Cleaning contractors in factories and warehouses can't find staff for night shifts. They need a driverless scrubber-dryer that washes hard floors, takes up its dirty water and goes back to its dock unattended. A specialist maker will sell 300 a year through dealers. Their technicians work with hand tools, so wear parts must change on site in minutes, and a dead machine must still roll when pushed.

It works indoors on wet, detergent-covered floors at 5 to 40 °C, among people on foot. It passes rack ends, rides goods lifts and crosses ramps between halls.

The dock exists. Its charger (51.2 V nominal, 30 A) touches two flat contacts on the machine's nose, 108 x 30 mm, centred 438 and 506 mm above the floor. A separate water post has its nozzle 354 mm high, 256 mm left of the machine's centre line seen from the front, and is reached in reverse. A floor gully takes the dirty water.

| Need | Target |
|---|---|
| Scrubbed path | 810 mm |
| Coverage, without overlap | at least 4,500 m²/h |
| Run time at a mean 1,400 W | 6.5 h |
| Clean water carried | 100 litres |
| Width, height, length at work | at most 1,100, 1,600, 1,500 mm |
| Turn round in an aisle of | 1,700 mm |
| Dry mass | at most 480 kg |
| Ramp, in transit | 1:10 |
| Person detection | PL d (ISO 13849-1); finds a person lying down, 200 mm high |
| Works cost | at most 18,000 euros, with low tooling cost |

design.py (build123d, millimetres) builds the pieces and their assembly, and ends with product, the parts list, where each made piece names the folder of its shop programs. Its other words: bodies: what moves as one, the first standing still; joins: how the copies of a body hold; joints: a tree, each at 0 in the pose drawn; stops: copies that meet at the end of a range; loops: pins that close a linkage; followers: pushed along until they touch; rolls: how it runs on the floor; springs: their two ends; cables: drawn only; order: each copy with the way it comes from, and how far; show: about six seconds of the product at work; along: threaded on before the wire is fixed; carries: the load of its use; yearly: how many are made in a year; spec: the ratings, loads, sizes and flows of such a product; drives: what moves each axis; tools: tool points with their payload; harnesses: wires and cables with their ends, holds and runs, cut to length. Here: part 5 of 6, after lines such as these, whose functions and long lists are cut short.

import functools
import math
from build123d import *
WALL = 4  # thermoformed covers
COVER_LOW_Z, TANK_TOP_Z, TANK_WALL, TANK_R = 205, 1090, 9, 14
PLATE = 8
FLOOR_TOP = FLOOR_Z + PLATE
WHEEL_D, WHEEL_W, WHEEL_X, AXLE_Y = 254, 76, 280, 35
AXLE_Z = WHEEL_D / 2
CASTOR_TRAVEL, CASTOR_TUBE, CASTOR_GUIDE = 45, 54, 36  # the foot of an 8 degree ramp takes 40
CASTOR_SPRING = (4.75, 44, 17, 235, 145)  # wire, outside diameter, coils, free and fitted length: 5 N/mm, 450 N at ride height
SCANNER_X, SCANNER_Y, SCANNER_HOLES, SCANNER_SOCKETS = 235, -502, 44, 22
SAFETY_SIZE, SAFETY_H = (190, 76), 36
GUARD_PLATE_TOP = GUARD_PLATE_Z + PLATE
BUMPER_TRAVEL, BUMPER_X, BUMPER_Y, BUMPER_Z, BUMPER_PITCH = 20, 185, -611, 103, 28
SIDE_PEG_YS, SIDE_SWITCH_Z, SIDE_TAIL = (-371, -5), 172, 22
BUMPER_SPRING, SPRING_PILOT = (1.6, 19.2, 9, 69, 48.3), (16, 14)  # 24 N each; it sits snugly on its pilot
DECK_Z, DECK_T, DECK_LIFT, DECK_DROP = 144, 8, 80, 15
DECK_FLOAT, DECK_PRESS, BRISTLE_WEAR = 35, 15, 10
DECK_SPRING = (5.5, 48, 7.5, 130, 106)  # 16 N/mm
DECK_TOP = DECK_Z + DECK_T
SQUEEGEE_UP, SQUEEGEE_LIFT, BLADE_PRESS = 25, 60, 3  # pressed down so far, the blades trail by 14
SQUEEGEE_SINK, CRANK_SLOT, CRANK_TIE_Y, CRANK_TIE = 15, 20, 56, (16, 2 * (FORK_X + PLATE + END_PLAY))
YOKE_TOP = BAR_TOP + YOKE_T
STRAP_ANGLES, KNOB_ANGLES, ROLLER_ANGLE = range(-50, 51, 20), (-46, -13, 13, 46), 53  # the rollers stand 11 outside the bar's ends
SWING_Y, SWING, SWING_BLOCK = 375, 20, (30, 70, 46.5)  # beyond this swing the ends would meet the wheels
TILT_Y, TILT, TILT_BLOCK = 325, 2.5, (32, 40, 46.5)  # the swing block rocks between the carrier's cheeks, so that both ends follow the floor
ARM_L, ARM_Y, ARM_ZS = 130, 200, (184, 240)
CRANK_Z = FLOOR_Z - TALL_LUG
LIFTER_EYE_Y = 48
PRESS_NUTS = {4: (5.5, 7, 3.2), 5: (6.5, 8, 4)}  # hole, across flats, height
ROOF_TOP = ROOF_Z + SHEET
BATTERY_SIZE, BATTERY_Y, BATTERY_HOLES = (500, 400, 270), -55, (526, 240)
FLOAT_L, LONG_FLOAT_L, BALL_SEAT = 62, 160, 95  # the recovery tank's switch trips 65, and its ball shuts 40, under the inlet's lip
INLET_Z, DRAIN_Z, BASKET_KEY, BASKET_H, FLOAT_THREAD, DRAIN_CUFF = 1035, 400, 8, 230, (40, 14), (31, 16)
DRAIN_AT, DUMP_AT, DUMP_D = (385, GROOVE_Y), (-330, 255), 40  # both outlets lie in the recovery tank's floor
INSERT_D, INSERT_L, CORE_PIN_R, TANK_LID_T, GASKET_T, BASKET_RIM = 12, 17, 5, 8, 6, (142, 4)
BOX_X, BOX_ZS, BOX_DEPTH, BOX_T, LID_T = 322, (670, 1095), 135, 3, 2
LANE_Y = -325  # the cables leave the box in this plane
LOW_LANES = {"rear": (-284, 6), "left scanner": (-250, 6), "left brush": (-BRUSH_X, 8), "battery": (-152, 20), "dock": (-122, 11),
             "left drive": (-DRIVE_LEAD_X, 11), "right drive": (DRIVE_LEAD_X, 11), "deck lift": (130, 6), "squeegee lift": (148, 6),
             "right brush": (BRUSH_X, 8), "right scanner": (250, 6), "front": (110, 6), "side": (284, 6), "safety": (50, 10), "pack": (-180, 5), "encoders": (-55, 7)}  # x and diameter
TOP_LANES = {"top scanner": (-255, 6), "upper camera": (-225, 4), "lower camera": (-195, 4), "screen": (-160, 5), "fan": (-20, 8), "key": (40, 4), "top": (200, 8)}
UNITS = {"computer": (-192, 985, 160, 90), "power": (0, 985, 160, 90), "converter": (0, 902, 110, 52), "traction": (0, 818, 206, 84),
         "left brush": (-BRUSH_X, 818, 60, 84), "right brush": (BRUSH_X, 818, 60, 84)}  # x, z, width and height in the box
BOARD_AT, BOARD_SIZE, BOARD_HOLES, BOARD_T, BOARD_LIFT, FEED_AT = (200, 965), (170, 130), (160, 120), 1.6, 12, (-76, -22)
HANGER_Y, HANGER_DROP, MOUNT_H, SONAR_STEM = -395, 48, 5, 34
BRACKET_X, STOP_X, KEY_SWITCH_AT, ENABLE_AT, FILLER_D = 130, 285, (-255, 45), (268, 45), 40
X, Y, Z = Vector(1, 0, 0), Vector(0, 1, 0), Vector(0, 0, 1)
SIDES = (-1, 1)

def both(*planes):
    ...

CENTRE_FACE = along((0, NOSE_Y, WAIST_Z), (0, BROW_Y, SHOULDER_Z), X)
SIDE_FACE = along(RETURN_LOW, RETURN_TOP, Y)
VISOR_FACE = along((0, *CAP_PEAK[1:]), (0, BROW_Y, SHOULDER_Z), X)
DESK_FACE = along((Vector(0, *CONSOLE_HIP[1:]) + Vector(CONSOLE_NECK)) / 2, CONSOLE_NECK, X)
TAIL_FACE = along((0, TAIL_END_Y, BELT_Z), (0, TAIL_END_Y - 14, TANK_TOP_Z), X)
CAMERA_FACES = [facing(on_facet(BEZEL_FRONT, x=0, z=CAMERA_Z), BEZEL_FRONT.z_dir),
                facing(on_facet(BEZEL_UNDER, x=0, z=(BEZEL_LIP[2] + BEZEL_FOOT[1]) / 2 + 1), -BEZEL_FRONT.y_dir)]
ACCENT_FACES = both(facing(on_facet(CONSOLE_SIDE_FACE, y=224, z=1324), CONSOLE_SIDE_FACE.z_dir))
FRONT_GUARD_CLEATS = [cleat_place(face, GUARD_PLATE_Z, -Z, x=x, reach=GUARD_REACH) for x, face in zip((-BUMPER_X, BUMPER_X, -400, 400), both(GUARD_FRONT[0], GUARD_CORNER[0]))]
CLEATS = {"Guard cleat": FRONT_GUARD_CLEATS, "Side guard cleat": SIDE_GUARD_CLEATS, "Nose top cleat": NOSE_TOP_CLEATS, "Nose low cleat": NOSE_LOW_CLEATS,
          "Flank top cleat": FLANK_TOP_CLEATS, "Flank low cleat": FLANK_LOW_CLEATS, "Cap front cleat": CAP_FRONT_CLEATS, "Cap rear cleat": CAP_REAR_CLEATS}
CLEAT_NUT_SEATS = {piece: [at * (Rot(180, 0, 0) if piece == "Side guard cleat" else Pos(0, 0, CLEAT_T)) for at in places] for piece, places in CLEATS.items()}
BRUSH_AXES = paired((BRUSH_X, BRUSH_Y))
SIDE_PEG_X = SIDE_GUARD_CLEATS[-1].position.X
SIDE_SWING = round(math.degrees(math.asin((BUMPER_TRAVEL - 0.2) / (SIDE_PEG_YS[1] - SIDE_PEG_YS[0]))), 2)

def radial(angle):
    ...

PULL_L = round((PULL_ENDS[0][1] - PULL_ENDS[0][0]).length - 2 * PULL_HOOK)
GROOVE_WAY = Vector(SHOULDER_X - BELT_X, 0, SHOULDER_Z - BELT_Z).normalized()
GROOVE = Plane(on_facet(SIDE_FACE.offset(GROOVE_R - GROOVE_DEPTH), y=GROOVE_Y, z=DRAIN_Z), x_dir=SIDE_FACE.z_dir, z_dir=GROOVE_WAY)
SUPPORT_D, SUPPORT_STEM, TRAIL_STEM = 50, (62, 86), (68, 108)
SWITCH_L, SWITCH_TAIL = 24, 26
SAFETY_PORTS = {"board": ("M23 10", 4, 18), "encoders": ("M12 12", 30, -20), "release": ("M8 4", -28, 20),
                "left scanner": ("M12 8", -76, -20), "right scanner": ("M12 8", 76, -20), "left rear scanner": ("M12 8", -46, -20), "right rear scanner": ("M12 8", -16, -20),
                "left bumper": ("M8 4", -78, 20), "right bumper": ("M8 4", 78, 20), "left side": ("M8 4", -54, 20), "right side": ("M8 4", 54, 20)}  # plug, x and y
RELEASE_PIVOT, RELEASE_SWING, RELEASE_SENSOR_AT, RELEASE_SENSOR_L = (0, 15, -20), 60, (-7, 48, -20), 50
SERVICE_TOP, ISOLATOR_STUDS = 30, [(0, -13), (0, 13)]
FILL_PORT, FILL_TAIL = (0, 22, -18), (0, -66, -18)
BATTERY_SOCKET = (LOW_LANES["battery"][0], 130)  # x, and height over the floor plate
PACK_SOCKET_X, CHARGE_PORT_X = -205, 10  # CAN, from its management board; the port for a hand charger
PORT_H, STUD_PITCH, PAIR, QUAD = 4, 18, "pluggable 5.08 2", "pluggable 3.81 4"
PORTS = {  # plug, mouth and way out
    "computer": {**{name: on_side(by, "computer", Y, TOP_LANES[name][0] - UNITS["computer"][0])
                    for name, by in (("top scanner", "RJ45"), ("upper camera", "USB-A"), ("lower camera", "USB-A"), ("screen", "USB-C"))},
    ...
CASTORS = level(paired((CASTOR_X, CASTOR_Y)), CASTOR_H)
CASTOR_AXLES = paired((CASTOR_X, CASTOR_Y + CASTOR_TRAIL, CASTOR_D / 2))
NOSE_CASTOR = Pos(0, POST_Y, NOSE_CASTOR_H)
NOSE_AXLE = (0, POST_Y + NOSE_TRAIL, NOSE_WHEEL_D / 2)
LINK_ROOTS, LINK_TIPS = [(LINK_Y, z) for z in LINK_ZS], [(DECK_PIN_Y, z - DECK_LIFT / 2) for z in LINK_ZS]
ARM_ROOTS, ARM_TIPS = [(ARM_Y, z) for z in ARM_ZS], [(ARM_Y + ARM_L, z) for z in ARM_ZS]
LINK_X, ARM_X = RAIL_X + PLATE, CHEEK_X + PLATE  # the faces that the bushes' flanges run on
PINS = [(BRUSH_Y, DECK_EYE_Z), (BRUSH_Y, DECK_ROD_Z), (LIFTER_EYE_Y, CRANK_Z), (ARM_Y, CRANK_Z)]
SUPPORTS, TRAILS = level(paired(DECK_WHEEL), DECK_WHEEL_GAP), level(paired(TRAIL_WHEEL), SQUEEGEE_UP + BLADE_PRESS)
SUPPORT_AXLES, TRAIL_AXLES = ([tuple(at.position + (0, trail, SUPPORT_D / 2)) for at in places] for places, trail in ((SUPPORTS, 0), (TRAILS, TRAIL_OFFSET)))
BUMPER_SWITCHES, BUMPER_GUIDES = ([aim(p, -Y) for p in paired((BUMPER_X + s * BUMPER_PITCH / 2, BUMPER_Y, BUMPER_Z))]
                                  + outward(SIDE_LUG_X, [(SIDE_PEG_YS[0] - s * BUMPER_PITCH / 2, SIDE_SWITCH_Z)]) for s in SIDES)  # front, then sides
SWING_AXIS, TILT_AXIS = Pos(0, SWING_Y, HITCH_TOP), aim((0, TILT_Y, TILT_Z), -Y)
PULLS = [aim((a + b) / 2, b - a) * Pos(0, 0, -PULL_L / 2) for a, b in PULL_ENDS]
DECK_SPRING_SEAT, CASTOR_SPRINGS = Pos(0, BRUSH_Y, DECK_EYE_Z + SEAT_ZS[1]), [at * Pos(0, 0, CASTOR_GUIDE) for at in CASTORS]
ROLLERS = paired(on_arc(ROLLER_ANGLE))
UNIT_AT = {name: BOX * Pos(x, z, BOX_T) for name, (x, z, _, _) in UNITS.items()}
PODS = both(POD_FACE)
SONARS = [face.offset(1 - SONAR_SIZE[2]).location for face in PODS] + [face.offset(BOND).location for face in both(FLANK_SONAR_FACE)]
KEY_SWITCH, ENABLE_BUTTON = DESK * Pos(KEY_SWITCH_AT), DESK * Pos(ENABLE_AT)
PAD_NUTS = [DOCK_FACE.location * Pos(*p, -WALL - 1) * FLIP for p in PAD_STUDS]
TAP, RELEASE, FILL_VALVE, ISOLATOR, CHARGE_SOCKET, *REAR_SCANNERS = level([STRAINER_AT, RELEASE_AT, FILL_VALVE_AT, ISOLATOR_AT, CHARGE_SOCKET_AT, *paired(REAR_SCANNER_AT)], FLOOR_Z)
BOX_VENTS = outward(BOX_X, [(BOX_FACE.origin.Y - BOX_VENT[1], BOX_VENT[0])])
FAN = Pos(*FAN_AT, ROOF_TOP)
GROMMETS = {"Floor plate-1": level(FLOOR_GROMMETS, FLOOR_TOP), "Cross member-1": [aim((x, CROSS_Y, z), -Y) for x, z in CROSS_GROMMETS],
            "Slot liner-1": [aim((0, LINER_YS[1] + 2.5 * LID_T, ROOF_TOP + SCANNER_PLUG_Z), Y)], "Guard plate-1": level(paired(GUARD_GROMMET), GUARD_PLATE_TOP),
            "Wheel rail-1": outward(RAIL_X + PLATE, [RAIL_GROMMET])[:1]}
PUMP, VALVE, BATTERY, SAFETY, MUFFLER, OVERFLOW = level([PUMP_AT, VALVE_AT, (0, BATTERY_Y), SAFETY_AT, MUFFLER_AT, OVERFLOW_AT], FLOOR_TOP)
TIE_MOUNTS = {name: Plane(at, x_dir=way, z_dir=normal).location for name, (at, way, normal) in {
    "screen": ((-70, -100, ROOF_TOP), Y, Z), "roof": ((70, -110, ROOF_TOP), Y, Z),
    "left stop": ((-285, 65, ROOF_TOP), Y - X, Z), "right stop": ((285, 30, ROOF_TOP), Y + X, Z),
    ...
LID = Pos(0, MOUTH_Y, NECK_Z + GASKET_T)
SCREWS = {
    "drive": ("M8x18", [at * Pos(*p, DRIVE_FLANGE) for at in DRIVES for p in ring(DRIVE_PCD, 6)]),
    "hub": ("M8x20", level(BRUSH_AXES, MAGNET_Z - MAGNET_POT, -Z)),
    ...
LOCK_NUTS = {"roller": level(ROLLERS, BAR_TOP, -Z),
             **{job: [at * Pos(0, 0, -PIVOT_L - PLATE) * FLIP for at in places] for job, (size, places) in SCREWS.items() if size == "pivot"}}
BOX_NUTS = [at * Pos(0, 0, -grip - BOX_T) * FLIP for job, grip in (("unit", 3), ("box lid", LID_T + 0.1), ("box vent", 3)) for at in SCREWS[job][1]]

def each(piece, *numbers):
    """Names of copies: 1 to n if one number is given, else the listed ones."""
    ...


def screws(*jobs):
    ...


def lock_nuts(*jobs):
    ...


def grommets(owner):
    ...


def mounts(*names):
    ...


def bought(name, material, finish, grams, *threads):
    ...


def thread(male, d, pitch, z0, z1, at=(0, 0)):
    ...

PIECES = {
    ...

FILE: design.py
    "Muffler": bought("exhaust muffler, bulkhead M40 x 1.5, hose 38", "PP", "black plastic", 150, thread(True, FILLER_D, 1.5, -PLATE - 10, -1)),
    "Overflow tail": bought("bulkhead hose tail M40 x 1.5, hose 32", "PP", "black plastic", 30, thread(True, FILLER_D, 1.5, -PLATE - 10, -1)),
    "Pump": bought("diaphragm pump 24 V 40 W, 4 l/min", "PP", "black plastic", 650),
    "Solenoid valve": bought("water solenoid valve 2/2, 24 V 6 W, closed at rest", "brass", "brass", 260),
    "Tap and strainer": bought("in-line tap with strainer bowl and bracket, hose 12", "PP", "#2a62b8 plastic", 180),
    "Tank elbow": bought("tank elbow, weld spigot 16, hose 12", "HDPE", "black plastic", 10),
    "Filler elbow": bought("tank elbow, weld spigot 32, hose 32", "HDPE", "black plastic", 18),
    "Filler neck": bought("filler neck M40 x 1.5 with vented cap, hose 32", "ABS", "#2a62b8 plastic", 50, thread(True, FILLER_D, 1.5, -12, -WALL)),
    "Filler nut": bought("panel nut M40 x 1.5", "PA6", "grey plastic", 5, thread(False, FILLER_D, 1.5, 0, 7)),
    "Water tee": bought("push-in tee 8 mm with M6 mounting stud", "brass", "#2a62b8 plastic", 30, thread(True, 6, 1, 0, -DECK_T)),
    "Water nozzle": bought("elbow nozzle M10, hose 8", "brass", "brass", 45, thread(True, 10, 1.5, 0, -12)),
    "Dock coupling": bought("self-sealing docking water inlet with funnel, M16 x 1.5 with gasket", "acetal", "black plastic", 22, thread(True, 16, 1.5, -12, 0)),
    "Fill valve": bought("water solenoid valve 2/2, DN8, 24 V 6 W, 10 bar, closed at rest, port M16 x 1.5, hose 12, with bracket", "brass", "brass", 420,
                         {"male": False, "d": 16, "pitch": 1.5, "from": list(FILL_PORT), "to": list(Vector(FILL_PORT) - Y * 14)}),
    "Thin nut": bought("lock nut M16 x 1.5", "stainless steel", "stainless steel", 10, thread(False, 16, 1.5, 0, 6)),
    "Float switch": bought("reed float switch M22 x 1.5, with gasket", "PP", "white plastic", 30, thread(True, 22, 1.5, 0, -TANK_WALL - 3)),
    "Side float switch": bought("side-entry reed float switch M22 x 1.5, hinged float, with gasket", "PP", "white plastic", 30, thread(True, 22, 1.5, 0, -TANK_WALL - 3)),
    "Long float switch": bought(f"reed float switch M22 x 1.5, {LONG_FLOAT_L} long, with gasket", "PP", "white plastic", 36, thread(True, 22, 1.5, 0, -TANK_WALL - 3)),
    "Standpipe": bought("standpipe with ball seat M40 x 1.5, weld flange and elbow, hose 38", "HDPE", "grey plastic", 170, thread(True, FLOAT_THREAD[0], 1.5, -BALL_SEAT, FLOAT_THREAD[1] - BALL_SEAT)),
    "Ball float": bought("ball float shut-off in a screen cage, screw-on M40 x 1.5", "HDPE", "grey plastic", 70, thread(False, FLOAT_THREAD[0], 1.5, FLOAT_THREAD[1] - BALL_SEAT, -BALL_SEAT)),
    "Inlet pipe": bought("tank elbow, weld spigot 38, hose 38", "HDPE", "black plastic", 50),
    "Dump socket": bought("tank socket M40 x 1.5, weld spigot 40", "HDPE", "black plastic", 30, thread(False, DUMP_D, 1.5, -22, -6)),
    "Dump valve": bought("motorised ball valve DN32, 24 V 5 W, closed at rest, M40 x 1.5 with gasket", "PP", "grey plastic", 520, thread(True, DUMP_D, 1.5, 0, 14)),
    "Basket": bought("debris basket 133 x 230, perforated, with square rim and key rib", "stainless steel", "stainless steel", 600),
    "Drain hose": bought("ribbed drain hose 25 with soft cuff and cap", "PVC", "black plastic", 260),
    "Drain spigot": bought("hose spigot 25, for welding in", "HDPE", "black plastic", 4),
    "Hose clip": bought("worm-drive hose clip DIN 3017, 20-32 x 9", "stainless steel", "stainless steel", 16),
    "Grommet": bought("push-in cable bushing for a 25 mm hole, bore 21", "PA6", "black plastic", 3),
    "Lower cable entry": bought(f"split cable entry frame, {len(LOW_LANES)} cables, IP54", "rubber", "black rubber", 300),
    "Upper cable entry": bought(f"split cable entry frame, {len(TOP_LANES)} cables, IP54", "rubber", "black rubber", 300),
    "Tie mount": bought("self-adhesive cable tie mount 25 x 25", "PA6", "black plastic", 2),
    "Cable clamp": bought("standoff cable clamp, 8 mm, M5 stud", "PA6", "black plastic", 6, thread(True, 5, 0.8, 0, -BOX_T - 6)),
    "Compression limiter": bought("headed compression limiter for M8, grip 10", "stainless steel", "stainless steel", 4),
    "Sealing washer": bought("washer 8.4 x 25 x 2 with a bonded nitrile face", "stainless steel", "stainless steel", 5),
    "Pad washer": bought("large washer ISO 7093 M5, 15 x 1", "stainless steel", "stainless steel", 1.2),
    "Rivet nut": bought("blind rivet nut M6, flat head, sheet 0.5-3", "steel", "zinc steel", 4, thread(False, 6, 1, -4.5, -11)),
    **{f"Press nut M{d}": bought(f"hexagon press-in nut M{d}, knurled collar, hardened", "steel", "zinc steel", 1, thread(False, d, pitch, -1, PRESS_NUTS[d][2]))
       for d, pitch in ((4, 0.7), (5, 0.8))},
    "Tank insert": bought("closed-end insert M8 for polyethylene, heat-set", "brass", "brass", 10, thread(False, 8, 1.25, 0, INSERT_L - 3)),
    "Standoff": {"bought": f"STANDOFF M3x{BOARD_LIFT}"},
    "Pad stud": bought("flanged stud M5 x 20, copper", "copper", "copper", 3.5, thread(True, 5, 0.8, 1, 20)),
    "E-clip": {"bought": "DIN6799 8"},
    "Nut M5": {"bought": "ISO4032 M5"},
    "Nut M10": {"bought": "ISO4032 M10"},
    "Nut M12": {"bought": "ISO4032 M12"},
    "Nut M16": {"bought": "ISO4032 M16"},
    **{"Screw " + size: {"bought": "ISO4762 " + size, "finish": "stainless steel"} for size in (
        "M10x20", "M8x25", "M8x20", "M8x18", "M8x16", "M8x14", "M8x12", "M8x10", "M6x16", "M6x12", "M6x10", "M5x20", "M5x16", "M5x12", "M5x8")},
    **{"Screw " + size: {"bought": "ISO7380 " + size, "finish": "stainless steel"} for size in ("M5x14", "M5x10", "M4x10", "M3x6")},
}


# ================================================================ joins, joints and order of assembly
def joined(how, base, *groups):
    return [[name, base, how] for group in groups for name in ([group] if isinstance(group, str) else group)]


LINKS = [*each("Deck link", 4), "Squeegee link-1", "Bell crank-1", "Squeegee link-2", "Bell crank-2"]
BUSHES = {link: each("Bush", first, first + 4) for link, first in zip(LINKS, (1, 2, 3, 4, 9, 10, 11, 12))}

CLEAT_NUTS = {name: f"Press nut M5-{k + 1}" for k, name in enumerate(name for piece, places in CLEATS.items() for name in each(piece, len(places)))}
POSTS = each("Front post", 2) + each("Rear post", 2)
ROOF_MOUNTS = mounts("screen", "roof", "left stop", "right stop", "key")
UNDER_MOUNTS, FLOOR_MOUNTS = mounts("sill", "arch", "tail", "release", "outlet", "return"), mounts("rear loom", "left side", "right side")
HANDS = ((1, "Left", -1), (2, "Right", 1))
JOINS = [
    # MIG fillet welds
    *joined("weld", "Floor plate-1", each("Wheel rail", 2), each("Nose rail", 2), "Cross member-1", "Rear cross member-1", "Nose post-1", each("Tall lug", 2), each("Splash plate", 2),
            each("Spring tower", 2), each("Guard hanger", 4)),
    *([a, b, "weld"] for a, b in zip(each("Guard hanger", 4) + each("Window sill", 2), each("Nose rail", 2) + 2 * each("Splash plate", 2))),
    *joined("weld", "Spring bridge-1", each("Spring tower", 2)),
    *joined("weld", "Rear cross member-1", "Castor plate-1", each("Arm lug", 2), each("Wheel rail", 2)),
    *joined("weld", "Cross member-1", each("Wheel rail", 2), each("Nose rail", 2)),
    *joined("weld", "Castor plate-1", each("Wheel rail", 2)),
    *joined("weld", "Guard plate-1", each("Deck rail", 2), each("Rail tab", 2), each("Bumper lug", 2), each("Side lug", 2)),
    *(join for k in (1, 2) for join in joined("weld", f"Guard bar-{k}", each("Side guard cleat", 2 * k - 1, 2 * k))),
    *joined("weld", "Deck plate-1", each("Deck lug", 2), each("Low lug", 2)),
    *joined("weld", "Tilt block-1", each("Carrier cheek", 2)),
    *joined("weld", "Crank tie-1", each("Bell crank", 2)),
    *joined("weld", "Yoke-1", "Suction spigot-1"),
    *joined("weld", "Shelf-1", POSTS),
    *([end, post, "weld"] for piece in ("Post foot", "Post cap") for end, post in zip(each(piece, 4), POSTS)),
    # fusion-welded tank fittings
    *joined("weld", "Recovery tank-1", "Inlet pipe-1", "Standpipe-1", "Drain spigot-1", "Dump socket-1"),
    *joined("weld", "Solution tank-1", each("Tank elbow", 2), each("Filler elbow", 2)),
    # silver-brazed studs
    *joined("braze", "Lower pad-1", each("Pad stud", 2)), *joined("braze", "Upper pad-1", each("Pad stud", 3, 4)),
    # bushes, heat-set inserts, press and rivet nuts, clinch standoffs
    *(join for link, bushes in BUSHES.items() for join in joined("press", link, bushes)),
    *joined("press", "Swing block-1", each("Swing bush", 2)), *joined("press", "Tilt block-1", each("Swing bush", 3, 4)),
    *joined("press", "Solution tank-1", each("Tank insert", 4)), *joined("press", "Recovery tank-1", each("Tank insert", 5, 6, 7, 8, 9)),
    *([name, owner, "press"] for owner, name in CLEAT_NUTS.items()),
    *joined("crimp", "Front post-1", each("Rivet nut", 2)), *joined("crimp", "Front post-2", each("Rivet nut", 3, 4)),
    *joined("press", "Electronics box-1", each("Standoff", 6), each("Press nut M4", len(BOX_NUTS))),
    *joined("press", "Electronics box-1", "Lower cable entry-1", "Upper cable entry-1"),  # these and the grommets latch behind the sheet
    *(join for owner in GROMMETS for join in joined("press", owner, grommets(owner))),
    # taken out by hand
    *joined("rests", "Recovery tank-1", "Basket-1"),
    *([f"Brush-{k}", f"Hub magnet-{k}", "magnet"] for k in (1, 2)),
    *([magnet, disc, "magnet"] for magnet, disc in zip(each("Hatch magnet", 4), each("Magnet disc", 4))),
    ["Drain hose-1", "Drain spigot-1", "press"], ["Hose clip-1", "Drain hose-1", "clamp"],
    # methacrylate adhesive; tape under tie mounts, gasket and light boards; silicone round sensors and lamps; contact cement on rubber
    *joined("glue", "Squeegee bar-1", each("End flap", 2)),
    *joined("glue", "Floor plate-1", FLOOR_MOUNTS, UNDER_MOUNTS), *joined("glue", "Top plate-1", ROOF_MOUNTS, each("Tank pad", 2)),
    *joined("glue", "Shelf-1", mounts("hose")), *joined("glue", "Front panel-1", mounts("nose", "dock"), each("Magnet disc", 4)), *joined("glue", "Chin panel-1", each("Hatch magnet", 4)),
    *joined("glue", "Tank lid-1", "Lid gasket-1"), *joined("glue", "Box lid-1", "Box gasket-1"),
    *joined("glue", "Front panel-1", "Left cheek-1", "Right cheek-1", "Left trim-1", "Right trim-1", "Camera bezel-1",
            *(each(piece, 2) for piece in ("Window bezel", "Long lens", "Short lens", "Long light board", "Short light board", "Nose top cleat", "Nose low cleat"))),
    *joined("glue", "Camera bezel-1", "Upper cradle-1", "Lower cradle-1"),
    *joined("glue", "Cap-1", each("Cap front cleat", 2), each("Cap rear cleat", 2)),
    *joined("glue", "Visor-1", each("Cap front cleat", 2), "Brow-1"),
    *joined("glue", "Console-1", each("Accent lens", 2), each("Accent lamp", 2)),
    *joined("glue", "Front guard-1", each("Guard cleat", 4)),
    *(join for k, hand, _ in HANDS for join in (
        *joined("glue", f"{hand} pod-1", f"{hand} cheek-1", f"Ultrasonic sensor-{k}"),
        *joined("glue", f"{hand} flank-1", f"Ultrasonic sensor-{k + 2}", each("Flank top cleat", 2 * k - 1, 2 * k), each("Flank low cleat", 2 * k - 1, 2 * k)),
        *joined("glue", f"{hand} wheel cover-1", each("Wheel cover cleat", 2 * k - 1, 2 * k)),
        *joined("glue", f"Splash plate-{k}", mounts(f"{hand.lower()} bumper")),
        *joined("glue", f"{hand} guard-1", each("Side guard cleat", 2 * k - 1, 2 * k)))),
]


def half_of(names, k):
    return names[(k - 1) * len(names) // 2:k * len(names) // 2]


BODIES = {
    "frame": ["Floor plate-1"],
    "deck": ["Deck plate-1", "Water tee-1", "Clevis pin-2", "E-clip-2", *each("Spacer", 2), *each("Thin nut", 4), *lock_nuts("link tip"),
             *(name for piece in ("Deck lug", "Low lug", "Brush motor", "Skirt bracket", "Side skirt", "Skirt retainer", "Water nozzle", "Support fork") for name in each(piece, 2)),
             *screws("brush motor", "skirt bracket", "side blade", "link tip")],
    "bumper": ["Front guard-1", *each("Guard cleat", 4), *each("Press nut M5", 4), *each("Slide bush", 4), *screws("front guard")],
    "spring seat": ["Spring seat-1", "Spring guide-1", "Clevis pin-1", "E-clip-1"],
    **{f"deck link {k}": [f"Deck link-{k}", *BUSHES[f"Deck link-{k}"]] for k in (1, 2, 3, 4)},
    "deck actuator": ["Deck actuator-1"], "deck rod": ["Deck actuator rod-1"],
    "squeegee actuator": ["Squeegee actuator-1"], "squeegee rod": ["Squeegee actuator rod-1"],
    "lift pin": ["Clevis pin-4", "E-clip-4", *each("Spacer", 5, 6)],
    "cranks": [*each("Bell crank", 2), "Crank tie-1", *BUSHES["Bell crank-1"], *BUSHES["Bell crank-2"]],
    "carrier": ["Tilt block-1", *each("Carrier cheek", 2), *each("Swing bush", 3, 4), *screws("arm tip"), *lock_nuts("arm tip")],
    "swing block": ["Swing block-1", "Swing pin-2", *each("Swing bush", 2)],
    "squeegee": ["Hitch-1", "Yoke-1", "Suction spigot-1", "Swing pin-1", "Squeegee bar-1", "Front blade-1", "Rear blade-1", "Front strap-1", "Rear strap-1", "Nut M16-1",
                 *each("Star knob", 4), *each("Strap bolt", 6), *each("Wing nut", 6), *each("Long stud", 2), *lock_nuts("roller"), *screws("swing stop"),
                 *(name for piece in ("Roller pin", "Trail stem", "Nut M12", "End flap") for name in each(piece, 2))],
    "release lever": ["Release lever-1"], "isolator handle": ["Isolator handle-1"],
    "nose fork": ["Nose castor fork-1"], "nose wheel": ["Nose castor wheel-1"],
    "lid": ["Tank lid-1", "Lid gasket-1", "Sealing washer-1", "Lid knob-1", *screws("lid knob")],
    **{f"{hand.lower()} {body}": names for k, hand, _ in HANDS for body, names in {
        "wheel": [f"Drive output-{k}", f"Wheel-{k}", *half_of(screws("wheel"), k)],
        "brush": [*(f"{piece}-{k}" for piece in ("Brush shaft", "Key", "Brush hub", "Hub washer", "Hub magnet", "Brush")), *half_of(screws("hub"), k), *half_of(screws("brush"), k)],
        "castor fork": [f"Castor fork-{k}"], "castor wheel": [f"Castor wheel-{k}"], "roller": [f"End roller-{k}"], "castor slider": [f"Castor slider-{k}"],
        "support wheel": [f"Support wheel-{k}"], "trail fork": [f"Trail fork-{k}"], "trail wheel": [f"Trail wheel-{k}"], "plunger": [f"Switch plunger-{k}"],
        "guard": [f"{hand} guard-1", f"Guard bar-{k}", *each("Side guard cleat", 2 * k - 1, 2 * k), *each("Press nut M5", 2 * k + 3, 2 * k + 4), *each("Slide bush", 2 * k + 3, 2 * k + 4), *screws(f"{hand} pegs")],
        "side plunger": [f"Switch plunger-{k + 2}"],
        "squeegee link": [f"Squeegee link-{k}", *BUSHES[f"Squeegee link-{k}"]]}.items()},
}


def hinge(name, on, moves, at, axis, **more):
    return {"name": name, "type": "hinge", "on": on, "moves": moves, "at": list(at), "axis": list(axis), **more}


def slide(name, on, moves, at, axis, low, high, **more):
    return {**hinge(name, on, moves, at, axis), "type": "slide", "range": [low, high], **more}


def lifter_stroke(rise, slack=0):
    """Travel of the squeegee actuator's rod with the blades so far above where they are drawn, and its pin so far along the cranks' slot."""
    pin = Vector(slack, CRANK_Z - ARM_ZS[1]).rotate(Axis.Z, math.degrees(math.asin(rise / ARM_L))) + ARM_ROOTS[1]
    return round((pin - PINS[2]).length - (ARM_Y - LIFTER_EYE_Y), 1)


LINK_PINS = [[(s * (LINK_X + 5), *p) for s in SIDES for p in ends] for ends in (LINK_ROOTS, LINK_TIPS)]
WORKING = {"deck lift": -DECK_PRESS, "deck float": DECK_PRESS, "squeegee lift": lifter_stroke(0.2 - SQUEEGEE_UP, 8), "squeegee float.slide": 8}
JOINTS = [
    *(hinge(f"deck link {k + 1}", "frame", f"deck link {k + 1}", at, X) for k, at in enumerate(LINK_PINS[0])),
    hinge("deck pivot", "deck link 1", "deck", LINK_PINS[1][0], X),
    slide("deck float", "frame", "spring seat", (0, *PINS[0]), Z, 0, DECK_FLOAT, after={"deck lift": 0}),
    hinge("deck actuator", "spring seat", "deck actuator", (0, *PINS[0]), X),
    slide("deck lift", "deck actuator", "deck rod", (0, *PINS[1]), Z, -DECK_PRESS - BRISTLE_WEAR, DECK_LIFT - DECK_DROP, after={"deck float": 0}),
    slide("bumper", "frame", "bumper", FRONT_GUARD_CLEATS[0].position, Y, 0, BUMPER_TRAVEL),
    hinge("cranks", "frame", "cranks", (0, *ARM_ROOTS[1]), X),
    hinge("carrier", "cranks", "carrier", (0, *ARM_TIPS[1]), X),
    hinge("squeegee actuator", "frame", "squeegee actuator", (0, *PINS[2]), X),
    slide("squeegee lift", "squeegee actuator", "squeegee rod", (0, *PINS[3]), Y, lifter_stroke(SQUEEGEE_LIFT - SQUEEGEE_UP),
          lifter_stroke(-SQUEEGEE_UP - BLADE_PRESS - SQUEEGEE_SINK), after={"squeegee float.slide": 0}),
    slide("squeegee float", "cranks", "lift pin", (0, *PINS[3]), Y, 0, CRANK_SLOT, type="turn-slide", about=list(X), after={"squeegee lift": lifter_stroke(-SQUEEGEE_UP)}, holds_by="load"),
    hinge("squeegee tilt", "carrier", "swing block", TILT_AXIS.position, Y, range=[-TILT, TILT]),
    hinge("squeegee swing", "swing block", "squeegee", SWING_AXIS.position, Z, range=[-SWING, SWING]),
    hinge("brake release", "frame", "release lever", RELEASE.position + RELEASE_PIVOT, -X, range=[0, RELEASE_SWING], holds_by=["Brake release-1", "Release lever-1"]),
    hinge("isolator", "frame", "isolator handle", ISOLATOR.position, Z, range=[0, 90], holds_by=["Battery isolator-1", "Isolator handle-1"]),
    hinge("nose swivel", "frame", "nose fork", NOSE_CASTOR.position, Z),
    hinge("nose wheel", "nose fork", "nose wheel", NOSE_AXLE, X),
    slide("tank lid", "frame", "lid", LID.position, Z, 0, 60, loose=True),
    *(joint for k, side, s in ((0, "left", -1), (1, "right", 1)) for joint in (
        hinge(f"{side} wheel", "frame", f"{side} wheel", (s * WHEEL_X, AXLE_Y, AXLE_Z), X),
        hinge(f"{side} brush", "deck", f"{side} brush", (*BRUSH_AXES[k], DECK_TOP), Z),
        slide(f"{side} suspension", "frame", f"{side} castor slider", CASTORS[k].position, Z, 0, CASTOR_TRAVEL),
        slide(f"{side} bumper switch", "frame", f"{side} plunger", BUMPER_SWITCHES[k].position - Y * SWITCH_L, Y, 0, BUMPER_TRAVEL + 4),
        hinge(f"{side} guard", "frame", f"{side} guard", (s * SIDE_PEG_X, SIDE_PEG_YS[1], GUARD_PLATE_TOP), Z * -s, range=[0, SIDE_SWING], lifts_off=True),
        slide(f"{side} side switch", "frame", f"{side} side plunger", BUMPER_SWITCHES[k + 2].position + X * s * SWITCH_L, X * -s, 0, BUMPER_TRAVEL + 4),
        hinge(f"{side} support wheel", "deck", f"{side} support wheel", SUPPORT_AXLES[k], X),
        hinge(f"{side} trail swivel", "squeegee", f"{side} trail fork", TRAILS[k].position + Z * TRAIL_STEM[0], Z),
        hinge(f"{side} trail wheel", f"{side} trail fork", f"{side} trail wheel", TRAIL_AXLES[k], X),
        hinge(f"{side} swivel", f"{side} castor slider", f"{side} castor fork", CASTORS[k].position, Z),
        hinge(f"{side} castor wheel", f"{side} castor fork", f"{side} castor wheel", CASTOR_AXLES[k], X),
        hinge(f"{side} roller", "squeegee", f"{side} roller", (*ROLLERS[k], YOKE_TOP), Z),
        hinge(f"{side} squeegee link", "frame", f"{side} squeegee link", (s * (ARM_X + 5), *ARM_ROOTS[0]), X))),
]
LOOPS = [
    *({"between": [f"deck link {k + 1}", "deck"], "at": list(LINK_PINS[1][k]), "axis": [1, 0, 0]} for k in (1, 2, 3)),
    {"between": ["deck rod", "deck"], "at": [0, *PINS[1]], "axis": [1, 0, 0]},
    *({"between": [f"{hand.lower()} squeegee link", "carrier"], "at": [s * (ARM_X + 5), *ARM_TIPS[0]], "axis": [1, 0, 0]} for _, hand, s in HANDS),
    {"between": ["squeegee rod", "lift pin"], "at": [0, *PINS[3]], "axis": [1, 0, 0]},
]
END_STOPS = [
    *({"joint": "squeegee swing", "at": -s * SWING, "between": [screws("swing stop")[k - 1], f"Carrier cheek-{k}"]} for k, _, s in HANDS),
    *({"joint": "squeegee tilt", "at": s * TILT, "between": ["Swing block-1", f"Carrier cheek-{k}"]} for k, _, s in HANDS),
    *({"joint": joint, "at": at, "between": pair} for joint, travel, pair in (
        ("deck float", DECK_FLOAT, ["Clevis pin-1", "Spring tower-1"]), ("squeegee float.slide", CRANK_SLOT, ["Clevis pin-4", "Bell crank-1"]),
        ("bumper", BUMPER_TRAVEL, ["Slide bush-1", "Guard plate-1"]), ("left guard", SIDE_SWING, ["Slide bush-5", "Guard plate-1"]),
        ("right guard", SIDE_SWING, ["Slide bush-7", "Guard plate-1"])) for at in (0, travel)),
]


def spring(copy, first, second, place, length):
    return {"copy": copy, "from": [first, list(place.position)], "to": [second, list((place * Pos(0, 0, length)).position)]}


SPRINGS = [
    spring("Deck spring-1", "spring seat", "frame", DECK_SPRING_SEAT, DECK_SPRING[4]),
    *(item for k, hand, _ in HANDS for item in (
        spring(f"Bumper spring-{k}", "frame", "bumper", BUMPER_GUIDES[k - 1], BUMPER_SPRING[4]),
        spring(f"Bumper spring-{k + 2}", "frame", f"{hand.lower()} guard", BUMPER_GUIDES[k + 1], BUMPER_SPRING[4]),
        spring(f"Squeegee spring-{k}", "frame", "squeegee", PULLS[k - 1], PULL_L),
        spring(f"Castor spring-{k}", f"{hand.lower()} castor slider", "frame", CASTOR_SPRINGS[k - 1], CASTOR_SPRING[4]))),
]


def put(names, way=None, travel=60):
    step = {"put": [names] if isinstance(names, str) else list(names)}
    return step if way is None else {**step, "from": [round(v, 6) for v in way], "travel": travel}


def driven_in(*jobs):
    """Steps that drive these screws, those of one direction together."""
    ways = {}
    for job in jobs:
        for name, at in zip(screws(job), SCREWS[job][1]):
            ways.setdefault(tuple(round(v, 6) for v in Plane(at).z_dir), []).append(name)
    return [put(names, way, 38) for way, names in ways.items()]


def reached_in(job, way_out):
    """Steps that drive the screws of a job one by one; way_out gives a screw's path from its side (-1 or 1)."""
    return [{"put": [name], "path": way_out(math.copysign(1, at.position.X))} for name, at in zip(screws(job), SCREWS[job][1])]


def locked(job, *way_out):
    """Steps that drive the pivots of a job and run their lock nuts on, by this way on the right, and its mirror image."""
    sides = [math.copysign(1, at.position.X) for at in LOCK_NUTS[job]]
    return [*driven_in(job), *({"put": [name], "path": [[s * x, y, z] for x, y, z in ((-9, 0, 0), *way_out)]} for name, s in zip(lock_nuts(job), sides))]


def group(name, *steps):
    return {"group": name, "steps": list(steps)}


def pinned(k, way):
    return [put(each("Spacer", 2 * k - 3, 2 * k - 2), way, 30), put(f"Clevis pin-{k}", X, 75), put(f"E-clip-{k}", Y, 20)]


def cleated(names, way, travel=60):
    return [step for name in names for step in (group(name, put(name), put(CLEAT_NUTS[name], Plane(CLEAT_NUT_SEATS[name.split("-")[0]][0]).z_dir, 5)), put("@" + name, way, travel))]


def bushed(link, s):
    return [group(link, put(link), put(BUSHES[link], X * -s, 15)), put("@" + link, X * s, 10)]


ORDER = [
    put("Floor plate-1"), put(each("Spring tower", 2), Z), put("Spring bridge-1", Z), put(["Cross member-1", "Rear cross member-1", *each("Tall lug", 2)], -Z),
    put(each("Nose rail", 2), -Z), put("Nose post-1", -Y), put(each("Arm lug", 2), Y), put(["Castor plate-1", *each("Splash plate", 2)], -Z), put(each("Wheel rail", 2), -Z, 260),
    put(each("Guard hanger", 4), -Z), put(each("Window sill", 2), -Y), put(grommets("Floor plate-1"), Z, 20), put(grommets("Wheel rail-1"), -X, 20),
    put(grommets("Cross member-1") + mounts("left bumper", "right bumper"), -Y, 20), put(each("Short stud", 2) + UNDER_MOUNTS, -Z, 20),
    group("deck spring", put("Spring seat-1"), put("Deck spring-1", Z)), put("@deck spring", -Y, 80), put("Spring guide-1", Z, 130),  # the guide draws the spring up to its preload
    group("swing block", put("Swing block-1"), put("Swing bush-1", -Z), put("Swing bush-2", Z)),
    group("carrier", put("Tilt block-1"), put("Carrier cheek-1", -X), put("Carrier cheek-2", X), put("Swing bush-3", Y, 100), put("Swing bush-4", -Y),
          put("@swing block", Y, 80), put("Swing pin-2", -Y, 80)),
    group("cranks", put("Crank tie-1"), *(put(f"Bell crank-{k}", X * s) for k, _, s in HANDS), *(put(BUSHES[f"Bell crank-{k}"], X * -s, 15) for k, _, s in HANDS)),
    put("@cranks", Y), *(step for k, _, s in HANDS for step in bushed(f"Squeegee link-{k}", s)), *locked("arm root", Y * 28, Z * -22, Y * 80),
    put("@carrier", Y), *locked("arm tip", Y * -30),
    {"put": ["Squeegee actuator-1", "Squeegee actuator rod-1"], "path": [[0, -60, 0], [0, 0, -300]]}, *pinned(3, -Y), *pinned(4, Y),
    *(put([f"Drive motor-{k}", f"Drive output-{k}"], X * s, 220) for k, _, s in HANDS), *driven_in("drive"),
    *(put(f"Wheel-{k}", X * s, 90) for k, _, s in HANDS), *driven_in("wheel"),
    *(put([f"Castor {part}-{k}" for part in ("top", "spring", "slider", "fork", "wheel")], -Z, 190) for k in (1, 2)), *driven_in("castor"),
    {"put": each("Corner scanner", 2), "path": [[0, 0, -10.5], [0, -180, 0]]}, *driven_in("corner scanner"),
    group("fill valve", put("Fill valve-1"), put("Dock coupling-1", Y, 20)), group("brake release", put(["Brake release-1", "Release lever-1"]), put("Release sensor-1", -X, 20)),
    put(["Tap and strainer-1", *each("Rear scanner", 2)], -Z), put("@fill valve", -Z), put("@brake release", -Z), *driven_in("tail"),
    put(["Battery isolator-1", "Isolator handle-1"], -Z), put("Charge socket-1", -Z), *driven_in("service"),
    put(["Pump-1", "Solenoid valve-1", "Safety controller-1", "Muffler-1", "Overflow tail-1", *FLOOR_MOUNTS], Z), *driven_in("pump", "safety"), put(each("Filler nut", 2, 3), -Z, 20),
    group("guard frame", put("Guard plate-1"), put(each("Rail tab", 2) + each("Side lug", 2), Z), put(each("Deck rail", 2), Z), *driven_in("rail tab"), put(each("Bumper lug", 2), -Z),
          put(grommets("Guard plate-1"), Z), *(step for k, way in enumerate((-Y, -Y, -X, X), 1) for step in (
              put([f"Bumper switch-{k}", f"Switch plunger-{k}"], way), put(f"Thin nut-{k + 4}", -way, 25), put(f"Spring pilot-{k}", way), put(f"Bumper spring-{k}", way)))),
    put("@guard frame", -Z, 120), *driven_in("guard frame"), put(each("Guard bracket", 2), -Z), *driven_in("guard bracket"),
    group("front guard", put("Front guard-1"), *cleated(each("Guard cleat", 4), -Z, 110)), put("@front guard", -Y, 280), {"put": each("Slide bush", 4), "path": [[0, 0, 30], [0, -300, 0]]},
    *driven_in("front guard"),
    *(group(f"{hand} guard bar", put(f"Guard bar-{k}"), put(each("Side guard cleat", 2 * k - 1, 2 * k), X * s, 90), put(each("Press nut M5", 2 * k + 3, 2 * k + 4), Z, 40),
            put(each("Slide bush", 2 * k + 3, 2 * k + 4), -Z), *driven_in(f"{hand} pegs")) for k, hand, s in HANDS),
    *(group(f"{hand} guard", put(f"{hand} guard-1"), put(f"@{hand} guard bar", X * -s)) for _, hand, s in HANDS),
    *(group(f"support {k}", put([f"Support fork-{k}", f"Support wheel-{k}"]), put(f"Thin nut-{k}", Z, 30)) for k in (1, 2)),
    group("deck", put("Deck plate-1"), put([*each("Deck lug", 2), *each("Low lug", 2)], Z),
          *(put([f"Brush motor-{k}", f"Brush shaft-{k}"], Z, 110) for k in (1, 2)), *driven_in("brush motor"), put(["Water tee-1", *each("Water nozzle", 2)], Z, 90),
          put(each("Skirt bracket", 2), -Z), *driven_in("skirt bracket"),
          *(put(f"{piece}-{k}", X * s) for piece in ("Side skirt", "Skirt retainer") for k, _, s in HANDS), *driven_in("side blade"),
          put(each("Key", 2), X, 15), put(each("Brush hub", 2), -Z, 80), put(each("Hub washer", 2), -Z), put(each("Hub magnet", 2), -Z), *driven_in("hub", "brush"),
          *(put(f"@support {k}", -Z) for k in (1, 2)), put(each("Thin nut", 3, 4), Z),
          put(["Deck actuator-1", "Deck actuator rod-1"], Z), *pinned(2, Z)),
    put("@deck", -Z, 320), *(step for link, s in zip(LINKS[:4], (-1, -1, 1, 1)) for step in bushed(link, s)), *locked("link root", Y * 30), *locked("link tip", Y * -35, X * 250),
    put("Clevis pin-1", X, 75), put("E-clip-1", Y, 20),
    put(["Nose castor top-1", "Nose castor fork-1", "Nose castor wheel-1"], -Z, 150),
    *({"put": [f"@{hand} guard"], "path": [[0, 0, 18], [s * 100, 0, 0]]} for _, hand, s in HANDS),
    group("hitch", put("Hitch-1"), *driven_in("swing stop"), put(each("Long stud", 2), Z)),
    put("@hitch", -Z, 100), put("Swing pin-1", Z, 150), put("Nut M16-1", -Z), *(put(f"Squeegee spring-{k}", Plane(PULLS[k - 1]).x_dir * -s, 20) for k, _, s in HANDS),
    group("yoke", put("Yoke-1"), put("Suction spigot-1", Z), put(each("End roller", 2), Z), put(each("Roller pin", 2), Z),
          *(put([f"Trail stem-{k}", f"Trail fork-{k}", f"Trail wheel-{k}"], -Z) for k in (1, 2)), put(each("Nut M12", 2), Z), put(lock_nuts("roller"), -Z)),
    group("squeegee", put("Squeegee bar-1"), put("Front blade-1", -Y), put("Front strap-1", -Y), put("Rear blade-1", Y), put("Rear strap-1", Y),
          *(put(f"{piece}-{k + 1}", radial(a) * s, 65) for piece, s in (("Strap bolt", -1), ("Wing nut", 1)) for k, a in enumerate(STRAP_ANGLES)),
          *(put(f"End flap-{k}", X * s) for k, _, s in HANDS), put("@yoke", Z, 100), put(each("Star knob", 1, 4), Z, 35)),
    put("@squeegee", Y, 250), put(each("Star knob", 2, 3), Z, 35),
    group("solution tank", put("Solution tank-1"), put(each("Tank insert", 4), -Z, 25), put([*each("Filler elbow", 2), "Float switch-1"], Z, 100),
          put(["Tank elbow-1", "Side float switch-1"], X, 100), put("Tank elbow-2", -X), *driven_in("tank peg")),
    group("top plate", put("Top plate-1"), put(each("Tank pad", 2), -Z)),
    group("upper frame", put("Shelf-1"), put(POSTS[::2], -X), put(POSTS[1::2], X), put(each("Post foot", 4), -Z), put(each("Post cap", 4), Z), put(each("Rivet nut", 4), -Y, 20),
          put(mounts("hose"), -X), put("@solution tank", Z, 500), put("@top plate", Z), *driven_in("top plate")),
    put("@upper frame", Z, 300), *reached_in("foot", lambda s: [[0, 0, 100], [s * 250, 0, 0]]),
    put("Battery-1", Y, 700), *reached_in("battery", lambda s: [[0, 0, 100], [s * 250, 0, 0]]),  # slides out behind, once the recovery tank is off
    group("drain hose", put("Drain hose-1"), put("Hose clip-1", Z, 20)),
    group("recovery tank", put("Recovery tank-1"), put([*each("Tank insert", 5, 6, 7, 8), "Dump socket-1", "Drain spigot-1"], -Z, 25), put("Inlet pipe-1", TAIL_FACE.z_dir),
          put(["Standpipe-1", "Long float switch-1"], Z, 200), {"put": ["Ball float-1"], "path": [[0, 0, -20], [55, 135, 0], [0, 0, 260]]}, put("Tank insert-9", GROOVE.x_dir)),
    {"put": ["@recovery tank"], "path": [[0, 0, 40], [0, 600, 0]]}, {"put": each("Tank washer", 4), "path": [[0, 0, -120], [0, 400, 0]]},
    *driven_in("recovery tank"), put("Dump valve-1", -Z, 20),
    {"put": ["@drain hose"], "path": [[0, 0, -17], [100, 0, 0]]}, {"put": ["Hose holder-1"], "path": [list(GROOVE_WAY * 20), list(GROOVE.x_dir * 80)]},
    put("Compression limiter-1", GROOVE.x_dir), *driven_in("hose holder"),
    put(["Top scanner-1", "Suction fan-1", *each("Console bracket", 2), *ROOF_MOUNTS], Z), *driven_in("top scanner", "fan", "bracket"), put("Slot liner-1", Z, 90), *driven_in("liner"), put(grommets("Slot liner-1"), Y, 20),
    group("electronics", put("Electronics box-1"), put(each("Standoff", 6), Y, 20), put(["Lower cable entry-1", *each("Cable clamp", 2)], -Z, 20),
          put(["Upper cable entry-1", *each("Nut M5", 7, 8)], Z, 20), *(put(f"Press nut M4-{k + 1}", Plane(at).z_dir, 10) for k, at in enumerate(BOX_NUTS)),
          put(["Computer-1", "Power unit-1", "Converter-1", "Traction driver-1", *each("Brush driver", 2), "Control board-1"], -Y, 140), *driven_in("unit", "board"),
          put("Outlet filter-1", -X), put("Filter fan-1", X), *driven_in("box vent")),
    put("@electronics", -Y, 300), *driven_in("box"), group("box lid", put("Box lid-1"), put("Box gasket-1", Y)), put("@box lid", -Y), *driven_in("box lid"),
    *(group(f"pad {k}", put(pad), put(each("Pad stud", 2 * k - 1, 2 * k), Y, 25)) for k, pad in ((1, "Lower pad-1"), (2, "Upper pad-1"))),
    *(group(f"{which} camera", put(f"{which} cradle-1"), put(f"Depth camera-{k + 1}", CAMERA_FACES[k].z_dir), *driven_in(f"{which} camera")) for k, which in enumerate(("Upper", "Lower"))),
    group("bezel", put("Camera bezel-1"), {"put": ["@Lower camera"], "path": [list(CAMERA_FACES[1].z_dir * -8), list(CAMERA_FACES[0].z_dir * -60)]}, put("@Upper camera", -CAMERA_FACES[0].z_dir)),
    group("front", put("Front panel-1"), *(put(name, -Y) for name in ("Left cheek-1", "Right cheek-1", "Left trim-1", "Right trim-1", "@bezel")),
          put([*each("Window bezel", 2), *each("Short lens", 2)], -Y), put(each("Long lens", 2), CENTRE_FACE.z_dir), put(["Left pod-1", "Right pod-1"], -Y),
          *(put(f"Ultrasonic sensor-{k + 1}", face.z_dir) for k, face in enumerate(PODS)),
          put(each("Pad insulator", 2), -Y), put("@pad 1", -Y), put("@pad 2", -Y), put(each("Magnet disc", 4), Y),
          put(each("Pad washer", 4), Y, 20), put(each("Nut M5", 4) + mounts("nose", "dock"), Y, 20), put(each("Nut M5", 5, 6), Y, 20),
          put(each("Long light board", 2) + each("Short light board", 2), Y), *cleated(each("Nose top cleat", 2) + each("Nose low cleat", 2), Y)),
    put("@front", -Y, 250), *driven_in("nose top", "nose low"),
    *(step for k, hand, s in HANDS for step in (
        group(f"{hand} flank", put(f"{hand} flank-1"), *cleated(each("Flank top cleat", 2 * k - 1, 2 * k) + each("Flank low cleat", 2 * k - 1, 2 * k), X * -s),
              put(f"Ultrasonic sensor-{k + 2}", both(SIDE_FACE)[k - 1].z_dir)), put(f"@{hand} flank", X * s, 150))),
    *(step for k, hand, s in HANDS for step in (
        group(f"{hand} wheel cover", put(f"{hand} wheel cover-1"), put(each("Wheel cover cleat", 2 * k - 1, 2 * k), X * -s)), put(f"@{hand} wheel cover", X * s, 100))),
    *driven_in("flank top", "flank low", "wheel cover"),
    group("console", put("Console-1"), *(put(f"Accent lamp-{k + 1}", -face.z_dir, 15) for k, face in enumerate(ACCENT_FACES)),
          *(put(f"Accent lens-{k + 1}", face.z_dir) for k, face in enumerate(ACCENT_FACES)), put([*each("Stop button", 2), "Key switch-1", "Enable button-1", "Touchscreen-1", "Filler neck-1"], DESK_FACE.z_dir),
          put([*each("Panel nut", 2, 3, 4, 5), "Filler nut-1"], -DESK_FACE.z_dir), *driven_in("screen")),
    {"put": ["@console"], "path": [[0, 0, 26], [0, 450, 0]]}, *driven_in("console"),
    group("cap", put("Cap-1"), *cleated(each("Cap front cleat", 2) + each("Cap rear cleat", 2), -Z), *driven_in("cap peg"), put("Visor-1", VISOR_FACE.z_dir),
          put("Brow-1", VISOR_FACE.z_dir), put("Beacon-1", Z), put("Panel nut-1", -Z, 25)),
    put("@cap", Z, 200), put(each("Thumb screw", 2), -Z, 15),
    put("Basket-1", Z, 210), group("lid", put("Tank lid-1"), put(["Lid gasket-1", "Sealing washer-1"], -Z), put("Lid knob-1", Z), *driven_in("lid knob")), put("@lid", Z),
    group("hatch", put("Chin panel-1"), put(each("Hatch magnet", 4), Y)), put("@hatch", -Y), put(each("Brush", 2), -Z),
]


# ================================================================ wiring
UNIT_COPIES = dict(zip(UNITS, ("Computer-1", "Power unit-1", "Converter-1", "Traction driver-1", *each("Brush driver", 2))))
AUX = "+24V_AUX"
SOCKETS = {  # of the control board: place of pin 1, and nets from pin 1 on
    "J1": (FEED_AT, ["+24V_IN", "GND"]),
    "J2": ((-22, -52), ["DECK_A", "DECK_B", None, "+3V3", "DECK_POS", "GND"]),
    "J3": ((12, -52), ["BLADE_A", "BLADE_B", "+3V3", "BLADE_POS", "GND"]),  # five in one row, so that its plug and those of J2 and J6 can't be swapped
    "J4": ((-64, -52), [AUX, "GND", "SONAR1", AUX, "GND", "SONAR2", *[AUX, "LIGHTS"] * 4]),
    "J5": ((56, -52), ["+24V_PUMP", "PUMP", "+24V_PUMP", "VALVE", "EMPTY", "GND", AUX, "GND", "SONAR4", None]),
    "J6": ((35, -52), [AUX, "GND", "SONAR3", AUX, "DUMP", AUX, "FILL", None]),
    "J7": ((12, 54), [AUX, "BEACON", *[AUX, "LIGHTS"] * 2, "FULL", "GND", "BRIM", "GND", "TEST_A", "BUTTON_A", "TEST_B", "BUTTON_B", "TEST_A", "ENABLE_A", "TEST_B", "ENABLE_B"]),
    "J8": ((-76, 30), ["+24V_COIL", "MAIN", AUX, "CHARGE", "FAN", "DOCK"]),
    "J9": ((-76, 0), ["CAN_H", "CAN_L", "GND", "STOP_B"]),
    "J10": ((-58, 56), ["CAN_H", "CAN_L"]),
    "J12": ((-58, -34), ["+24V", "GND", "RELAY_B", "STOP_A", "TEST_A", "BUTTON_A", "TEST_B", "BUTTON_B", "ENABLE_A", "ENABLE_B"]),
    "J13": ((74, -6), [AUX, "GND"]),
}


def mouth(place, point, way):
    """A point and a direction of a placed part, in the robot's frame."""
    seat = Plane(place)
    at = seat.from_local_coords(Vector(point))
    return [round(v, 2) for v in at], [round(v, 4) for v in seat.from_local_coords(Vector(point) + way) - at]


def end_on(copy, by, place, point, way, **more):
    at, out = mouth(place, point, way)
    return {"on": copy, "by": by, "at": at, "out": out, **more}


def socket(ref, board="Control board-1", **more):
    return {"board": board, "ref": ref, **more}

def port(name, which, **more):
    """The end at a socket or a pair of studs of a unit in the box."""
    by, point, way = PORTS[name.split()[-1]][which]
    place = UNIT_AT[name]
    if by.startswith("ring"):
        more["pins"] = {pole: mouth(place, Vector(point) + X * s * STUD_PITCH / 2, way)[0] for pole, s in zip("12", SIDES)}
    elif by.startswith("pluggable"):
        more["keyed"] = "coding pins"
    return end_on(UNIT_COPIES[name], by, place, point, way, **more)


def lane(name):
    frame, lanes, z = ("Lower", LOW_LANES, BOX_ZS[0]) if name in LOW_LANES else ("Upper", TOP_LANES, BOX_ZS[1])
    return {"by": f"{frame} cable entry-1", "at": [lanes[name][0], LANE_Y, z], "along": [0, 0, 1]}


def tie(name, d):
    """A cable tie round a bundle of this diameter and its mount."""
    at, way = mouth(TIE_MOUNTS[name], (0, 0, MOUNT_H + d / 2 + 0.3), X)
    return {"tie": mounts(name)[0], "at": at, "along": way}


def harness(name, ends, holds, runs, **conductors):
    return {"name": name, "after": screws("box")[-1], "ends": ends, "holds": holds, "runs": runs, **conductors}


def cable(name, kind, d, a, *way, cores=(), **more):
    """One cable from end a to the last of `way`, which lists free lengths, points and holds in between."""
    holds = {f"h{k}": item for k, item in enumerate(way[:-1]) if isinstance(item, dict)}
    run = ["a", *(f"h{k}" if isinstance(item, dict) else item for k, item in enumerate(way[:-1])), "b"]
    conductors = {"cores": [[net, str(p), str(q), colour, amps] for net, p, q, colour, amps in cores]} if cores else {}
    return harness(name, {"a": a, "b": way[-1]}, holds, [run], cables=[{"kind": kind, "d": d, "from": "a", "to": "b", **conductors, **more}])


def straight(*cores):
    """Cores that join like pins: (net, colour, amps) from pin 1 on."""
    return [(net, k + 1, k + 1, colour, amps) for k, (net, colour, amps) in enumerate(cores) if net]


def feed(name, net, mm2, amps, a, *way):
    """A red and a black wire, side by side."""
    pair = {key: value for key, value in cable(name, "", 0, a, *way).items() if key != "cables"}
    return {**pair, "wires": [[net, "a.1", "b.1", f"{mm2} mm2 red flex", amps], ["GND", "a.2", "b.2", f"{mm2} mm2 black flex", amps]]}


def fan_out(ref, *branches):
    """Wires from the pins of a board socket in turn; branches are (end, size, amps, colours of its pins)."""
    pins = [(f"{end}.{k + 1}", f"{size} {colour}", amps) for end, size, amps, colours in branches for k, colour in enumerate(colours.split())]
    return [[SOCKETS[ref][1][k], f"board.{k + 1}", *pin] for k, pin in enumerate(pins)]


def sleeved(*run):
    return {"via": list(run), "cover": "braid"}


def sonar_end(k):
    return end_on(f"Ultrasonic sensor-{k}", "M8 3", SONARS[k - 1], (0, 0, -SONAR_STEM), -Z, keyed="label")


def safety_port(name):
    by, x, y = SAFETY_PORTS[name]
    return end_on("Safety controller-1", by, SAFETY, (x, y, SAFETY_H + PORT_H), Z, keyed="label")


def scanner_end(k, by, socket_side):
    return end_on(f"Corner scanner-{k}", by, Pos(SIDES[k - 1] * SCANNER_X, SCANNER_Y), (0, socket_side * SCANNER_SOCKETS / 2, FLOOR_TOP + 2), Z,
                  keyed="X-coded" if socket_side > 0 else "A-coded")


def sensor_cores(name, nets, amps):
    return straight(*((f"{name} {net}", colour, amps) for net, colour in zip(nets, ("brown", "white", "blue", "black", "grey", "pink", "violet", "orange"))))


def sensor_wires(name, a, b, nets, amps):
    return [[net, f"{a}.{p}", f"{b}.{q}", f"AWG24 {colour}", amps] for net, p, q, colour, amps in sensor_cores(name, nets, amps)]


def switch_end(k, way):
    return end_on(f"Bumper switch-{k}", "M8 4", BUMPER_SWITCHES[k - 1], (0, 0, -SWITCH_TAIL), -Z, exit=list(way), keyed="label")


def actuator_cores(ref, amps):
    pins = [(net, k + 1, k + 1) for k, net in enumerate(SOCKETS[ref][1]) if net]
    return [(*pin, colour, load) for pin, colour, load in zip(pins, ("red", "black", "white", "yellow", "blue"), (amps, amps, 0.01, 0.01, 0.01))]


def motor_cores(side, mm2, amps, *signals):
    colours = ("red", "blue", "white", "green", "yellow", "pink", "violet")
    return straight(*((f"{side} {phase}", f"{colour} {mm2} mm2", amps) for phase, colour in zip("UVW", ("brown", "black", "grey"))),
                    *((f"{side} {net}", colour, 0.6 if "BRAKE" in net else 0.05) for net, colour in zip(signals, colours)))


BUS = straight(("CAN_H", "white", 0.05), ("CAN_L", "brown", 0.05), ("GND", "green", 0.05), ("STOP_B", "yellow", 0.05))
BUS_CABLE = ("2x2x0.25 twisted pair cable", 4.5)
SONAR_WIRES, LAMP_WIRES = ("AWG22", 0.05, "brown blue black"), ("AWG24", 0.06, "red violet")
THREADED = {"fitted_in_place": True}
SCANNER_NETS, SWITCH_NETS = ("24V", "OSSD1", "0V", "OSSD2", "FIELD_A1", "FIELD_A2", "FIELD_B1", "FIELD_B2"), ("TEST_A", "A", "TEST_B", "B")

# Each dock lead's ring lies between the two nuts of its stud.
# Rails: 51.2 V, 68 A from the battery through its isolator to the power unit, which fuses the branches; charging at 30 A from the dock pads;
#   24 V, 16 A from the converter, on wires that bear all of it. On the control board, behind a 7.5 A fuse: 24 V auxiliary, fused 2 A, and 3.3 V, 1 A;
#   and STOP_A, 24 V through the safety controller, for both lift bridges, pump and valve (fused 3 A) and the main contactor's coil (1 A); STOP_B is fused 0.5 A. No rail touches the chassis.
# The pack reports its charge and temperature on CAN. The pads stay dead until the power unit has found the charger on them (DOCK, J8).
# A flat pack is charged by hand through the socket behind the chin hatch, which goes straight to its charge port and needs neither key nor 24 V.
# The key switch turns all of the power unit's outputs on and off, by a cable of its own.
# Wheel motors with their brakes and encoders: traction driver, a screened hybrid cable each.
# Brush motors with their Hall sensors: a brush driver and a hybrid cable each. Suction fan: its own driver, switched in the power unit.
# Lift actuators with their potentiometers: the board's bridges, J2 and J3. Pump, valve, low float: J5, side loom.
# Ultrasonic sensors and light boards: J4, J5 and J6. Dump and fill valves: J6, rear loom. Beacon, accent lamps, both high floats and the buttons: J7, top loom. Filter fan: J13.
# The safety controller feeds the four safety scanners and reads, on two channels each, their OSSD outputs, the four bumper switches, the brake release's sensor
#   and (through J7 and J12) the stop buttons. Any of them opens STOP_A, which drops the main contactor, applies the brakes and leaves lifts, pump and valve dead,
#   and STOP_B, the drivers' torque-off input: so nothing drives while the brakes are held off by hand. After a stop button, a bumper or the release, the key switch resets it.
# It also reads both wheel encoders, and by their speed and sense picks the scanners' field: fast (1.8 m/s, 2 m ahead), slow (0.8 m/s, 1.5 m ahead, to find a lying person),
#   turning or reversing (the guards move at 0.15 m/s; 0.2 m ahead and behind), and standing or docking (0.05 m/s; the robot's outline). Overspeed is a stop.
# While the enabling button on the console is held, the fields are muted and the touchscreen jogs wheels (0.15 m/s) and lifts; bumpers and stop buttons stay live.
# Corner scanners (Ethernet), top scanner (Ethernet with power), cameras and screen (USB): computer. CAN runs from the computer through the board and the three drivers to the pack.
HARNESSES = [
    harness("Battery", {"pack": end_on("Battery-1", "SB175", BATTERY, (BATTERY_SOCKET[0], -BATTERY_SIZE[1] / 2 - 18, BATTERY_SOCKET[1]), Z, row=[1, 0, 0]), "unit": port("power", "battery"),
                        **{end: end_on("Battery isolator-1", "ring M8", ISOLATOR, (*stud, SERVICE_TOP), -X) for end, stud in zip(("out", "in"), ISOLATOR_STUDS)}},
            {"lane": lane("battery")}, [["pack", 125, "lane", 325, "unit"], ["pack", 405, [-135, -380, 560], "in"], ["lane", 430, [-165, -470, 560], "out"]],
            wires=[["PACK+", "pack.1", "in.1", "25 mm2 red flex", 68], ["+48V", "out.1", "unit.1", "25 mm2 red flex", 68], ["GND", "pack.2", "unit.2", "25 mm2 black flex", 68]]),
    feed("Hand charge", "HAND_CHARGE+", 10, 30, end_on("Battery-1", "SB50", BATTERY, (CHARGE_PORT_X, -BATTERY_SIZE[1] / 2 - 18, BATTERY_SOCKET[1]), Z, row=[1, 0, 0]),
         480, [68, -350, 600], [100, -500, 560], end_on("Charge socket-1", "lead", CHARGE_SOCKET, (0, 0, SERVICE_TOP), Z)),
    harness("Dock", {"plus": end_on("Pad stud-3", "ring M5", PAD_NUTS[2], (0, 0, 4.7), -X),
                     "minus": end_on("Pad stud-1", "ring M5", PAD_NUTS[0], (0, 0, 4.7), -X), "unit": port("power", "dock")},
            {"nose": tie("dock", 9), "lane": lane("dock")}, [["unit", 345, "lane", 420, [-90, -450, 615], "nose", 100, "plus"], ["nose", 170, "minus"]],
            wires=[["CHARGE+", "unit.1", "plus.1", "6 mm2 red flex", 30], ["GND", "unit.2", "minus.1", "6 mm2 black flex", 30]]),
    feed("Traction feed", "+48V", 6, 26, port("power", "traction"), 115, port("traction", "supply")),
    feed("Left brush feed", "+48V", 2.5, 12, port("power", "left brush"), 265, port("left brush", "supply")),
    feed("Right brush feed", "+48V", 2.5, 12, port("power", "right brush"), 265, port("right brush", "supply")),
    feed("Converter feed", "+48V", 1.5, 8, port("power", "converter"), 95, port("converter", "supply")),
    feed("Board feed", "+24V_IN", 2.5, 7.5, port("converter", "board"), 90, socket("J1")),
    feed("Computer feed", "+24V_IN", 2.5, 3.5, port("converter", "computer"), 95, port("computer", "supply")),
    feed("Fan feed", "+48V", 2.5, 13, port("power", "fan"), 49, lane("fan"), 410, end_on("Suction fan-1", "lead", FAN, (0, -48, 150), -Y)),
    cable("Key switch", "2x0.34 cable", 4, end_on("Key switch-1", "M8 3", KEY_SWITCH, (0, 0, -47), -Z), 310, tie("key", 4), 410, [TOP_LANES["key"][0], LANE_Y, ROOF_TOP + 40], lane("key"), 55, port("power", "key"),
          cores=straight(("KEY+", "brown", 0.1), ("KEY", "blue", 0.1))),
    harness("Contactors", {"board": socket("J8"), "unit": port("power", "coils")}, {}, [sleeved("board", 145, "unit")],
            wires=fan_out("J8", ("unit", "AWG22", 0.2, "orange blue red green white yellow"))),
    cable("Computer bus", "2x0.25 twisted pair cable", 4, socket("J10"), 360, port("computer", "bus"), cores=BUS[:2]),
    cable("Board bus", *BUS_CABLE, socket("J9", keyed="label"), 215, port("right brush", "bus in"), cores=BUS),
    cable("Right bus", *BUS_CABLE, port("right brush", "bus out"), 140, port("traction", "bus in"), cores=BUS),
    cable("Left bus", *BUS_CABLE, port("traction", "bus out"), 140, port("left brush", "bus in"), cores=BUS),
    cable("Pack bus", "2x0.25 twisted pair cable", 5, port("left brush", "bus out"), 195, lane("pack"), 145,
          end_on("Battery-1", "M12 5", BATTERY, (PACK_SOCKET_X, -BATTERY_SIZE[1] / 2 - 18, BATTERY_SOCKET[1]), Z),
          cores=[("CAN_H", 1, 4, "white", 0.05), ("CAN_L", 2, 5, "brown", 0.05)]),
    feed("Filter fan", AUX, 0.34, 0.2, socket("J13", keyed="label"), 95, end_on("Filter fan-1", "lead", BOX_VENTS[1], (0, 0, 0), -Z)),
    cable("Safety", "10x1 cable", 10, socket("J12"), 340, [85, -392, 800], lane("safety"), 265, [50, -420, 580], safety_port("board"),
          cores=straight(*zip(SOCKETS["J12"][1], ("red", "black", "yellow", "orange", "white", "brown", "grey", "violet", "pink", "blue"), (7, 1, 0.1, 6, *[0.01] * 6)))),
    cable("Encoders", "6x2x0.14 screened twisted pair cable", 7, port("traction", "encoders", **THREADED), 62, lane("encoders"), 330, [-55, -430, 600], safety_port("encoders"),
          cores=straight(*((f"{side} encoder {net}", colour, 0.02) for side in ("left", "right")
                           for net, colour in zip(("A+", "A-", "B+", "B-", "5V", "0V"), ("white", "brown", "green", "yellow", "red", "blue"))))),
    *(cable(f"{hand} field", "8x0.25 cable", 6, scanner_end(k, "M12 8", -1), 225, safety_port(f"{hand.lower()} scanner"),
            cores=sensor_cores(f"{hand} scanner", SCANNER_NETS, 0.2)) for k, hand, _ in HANDS),
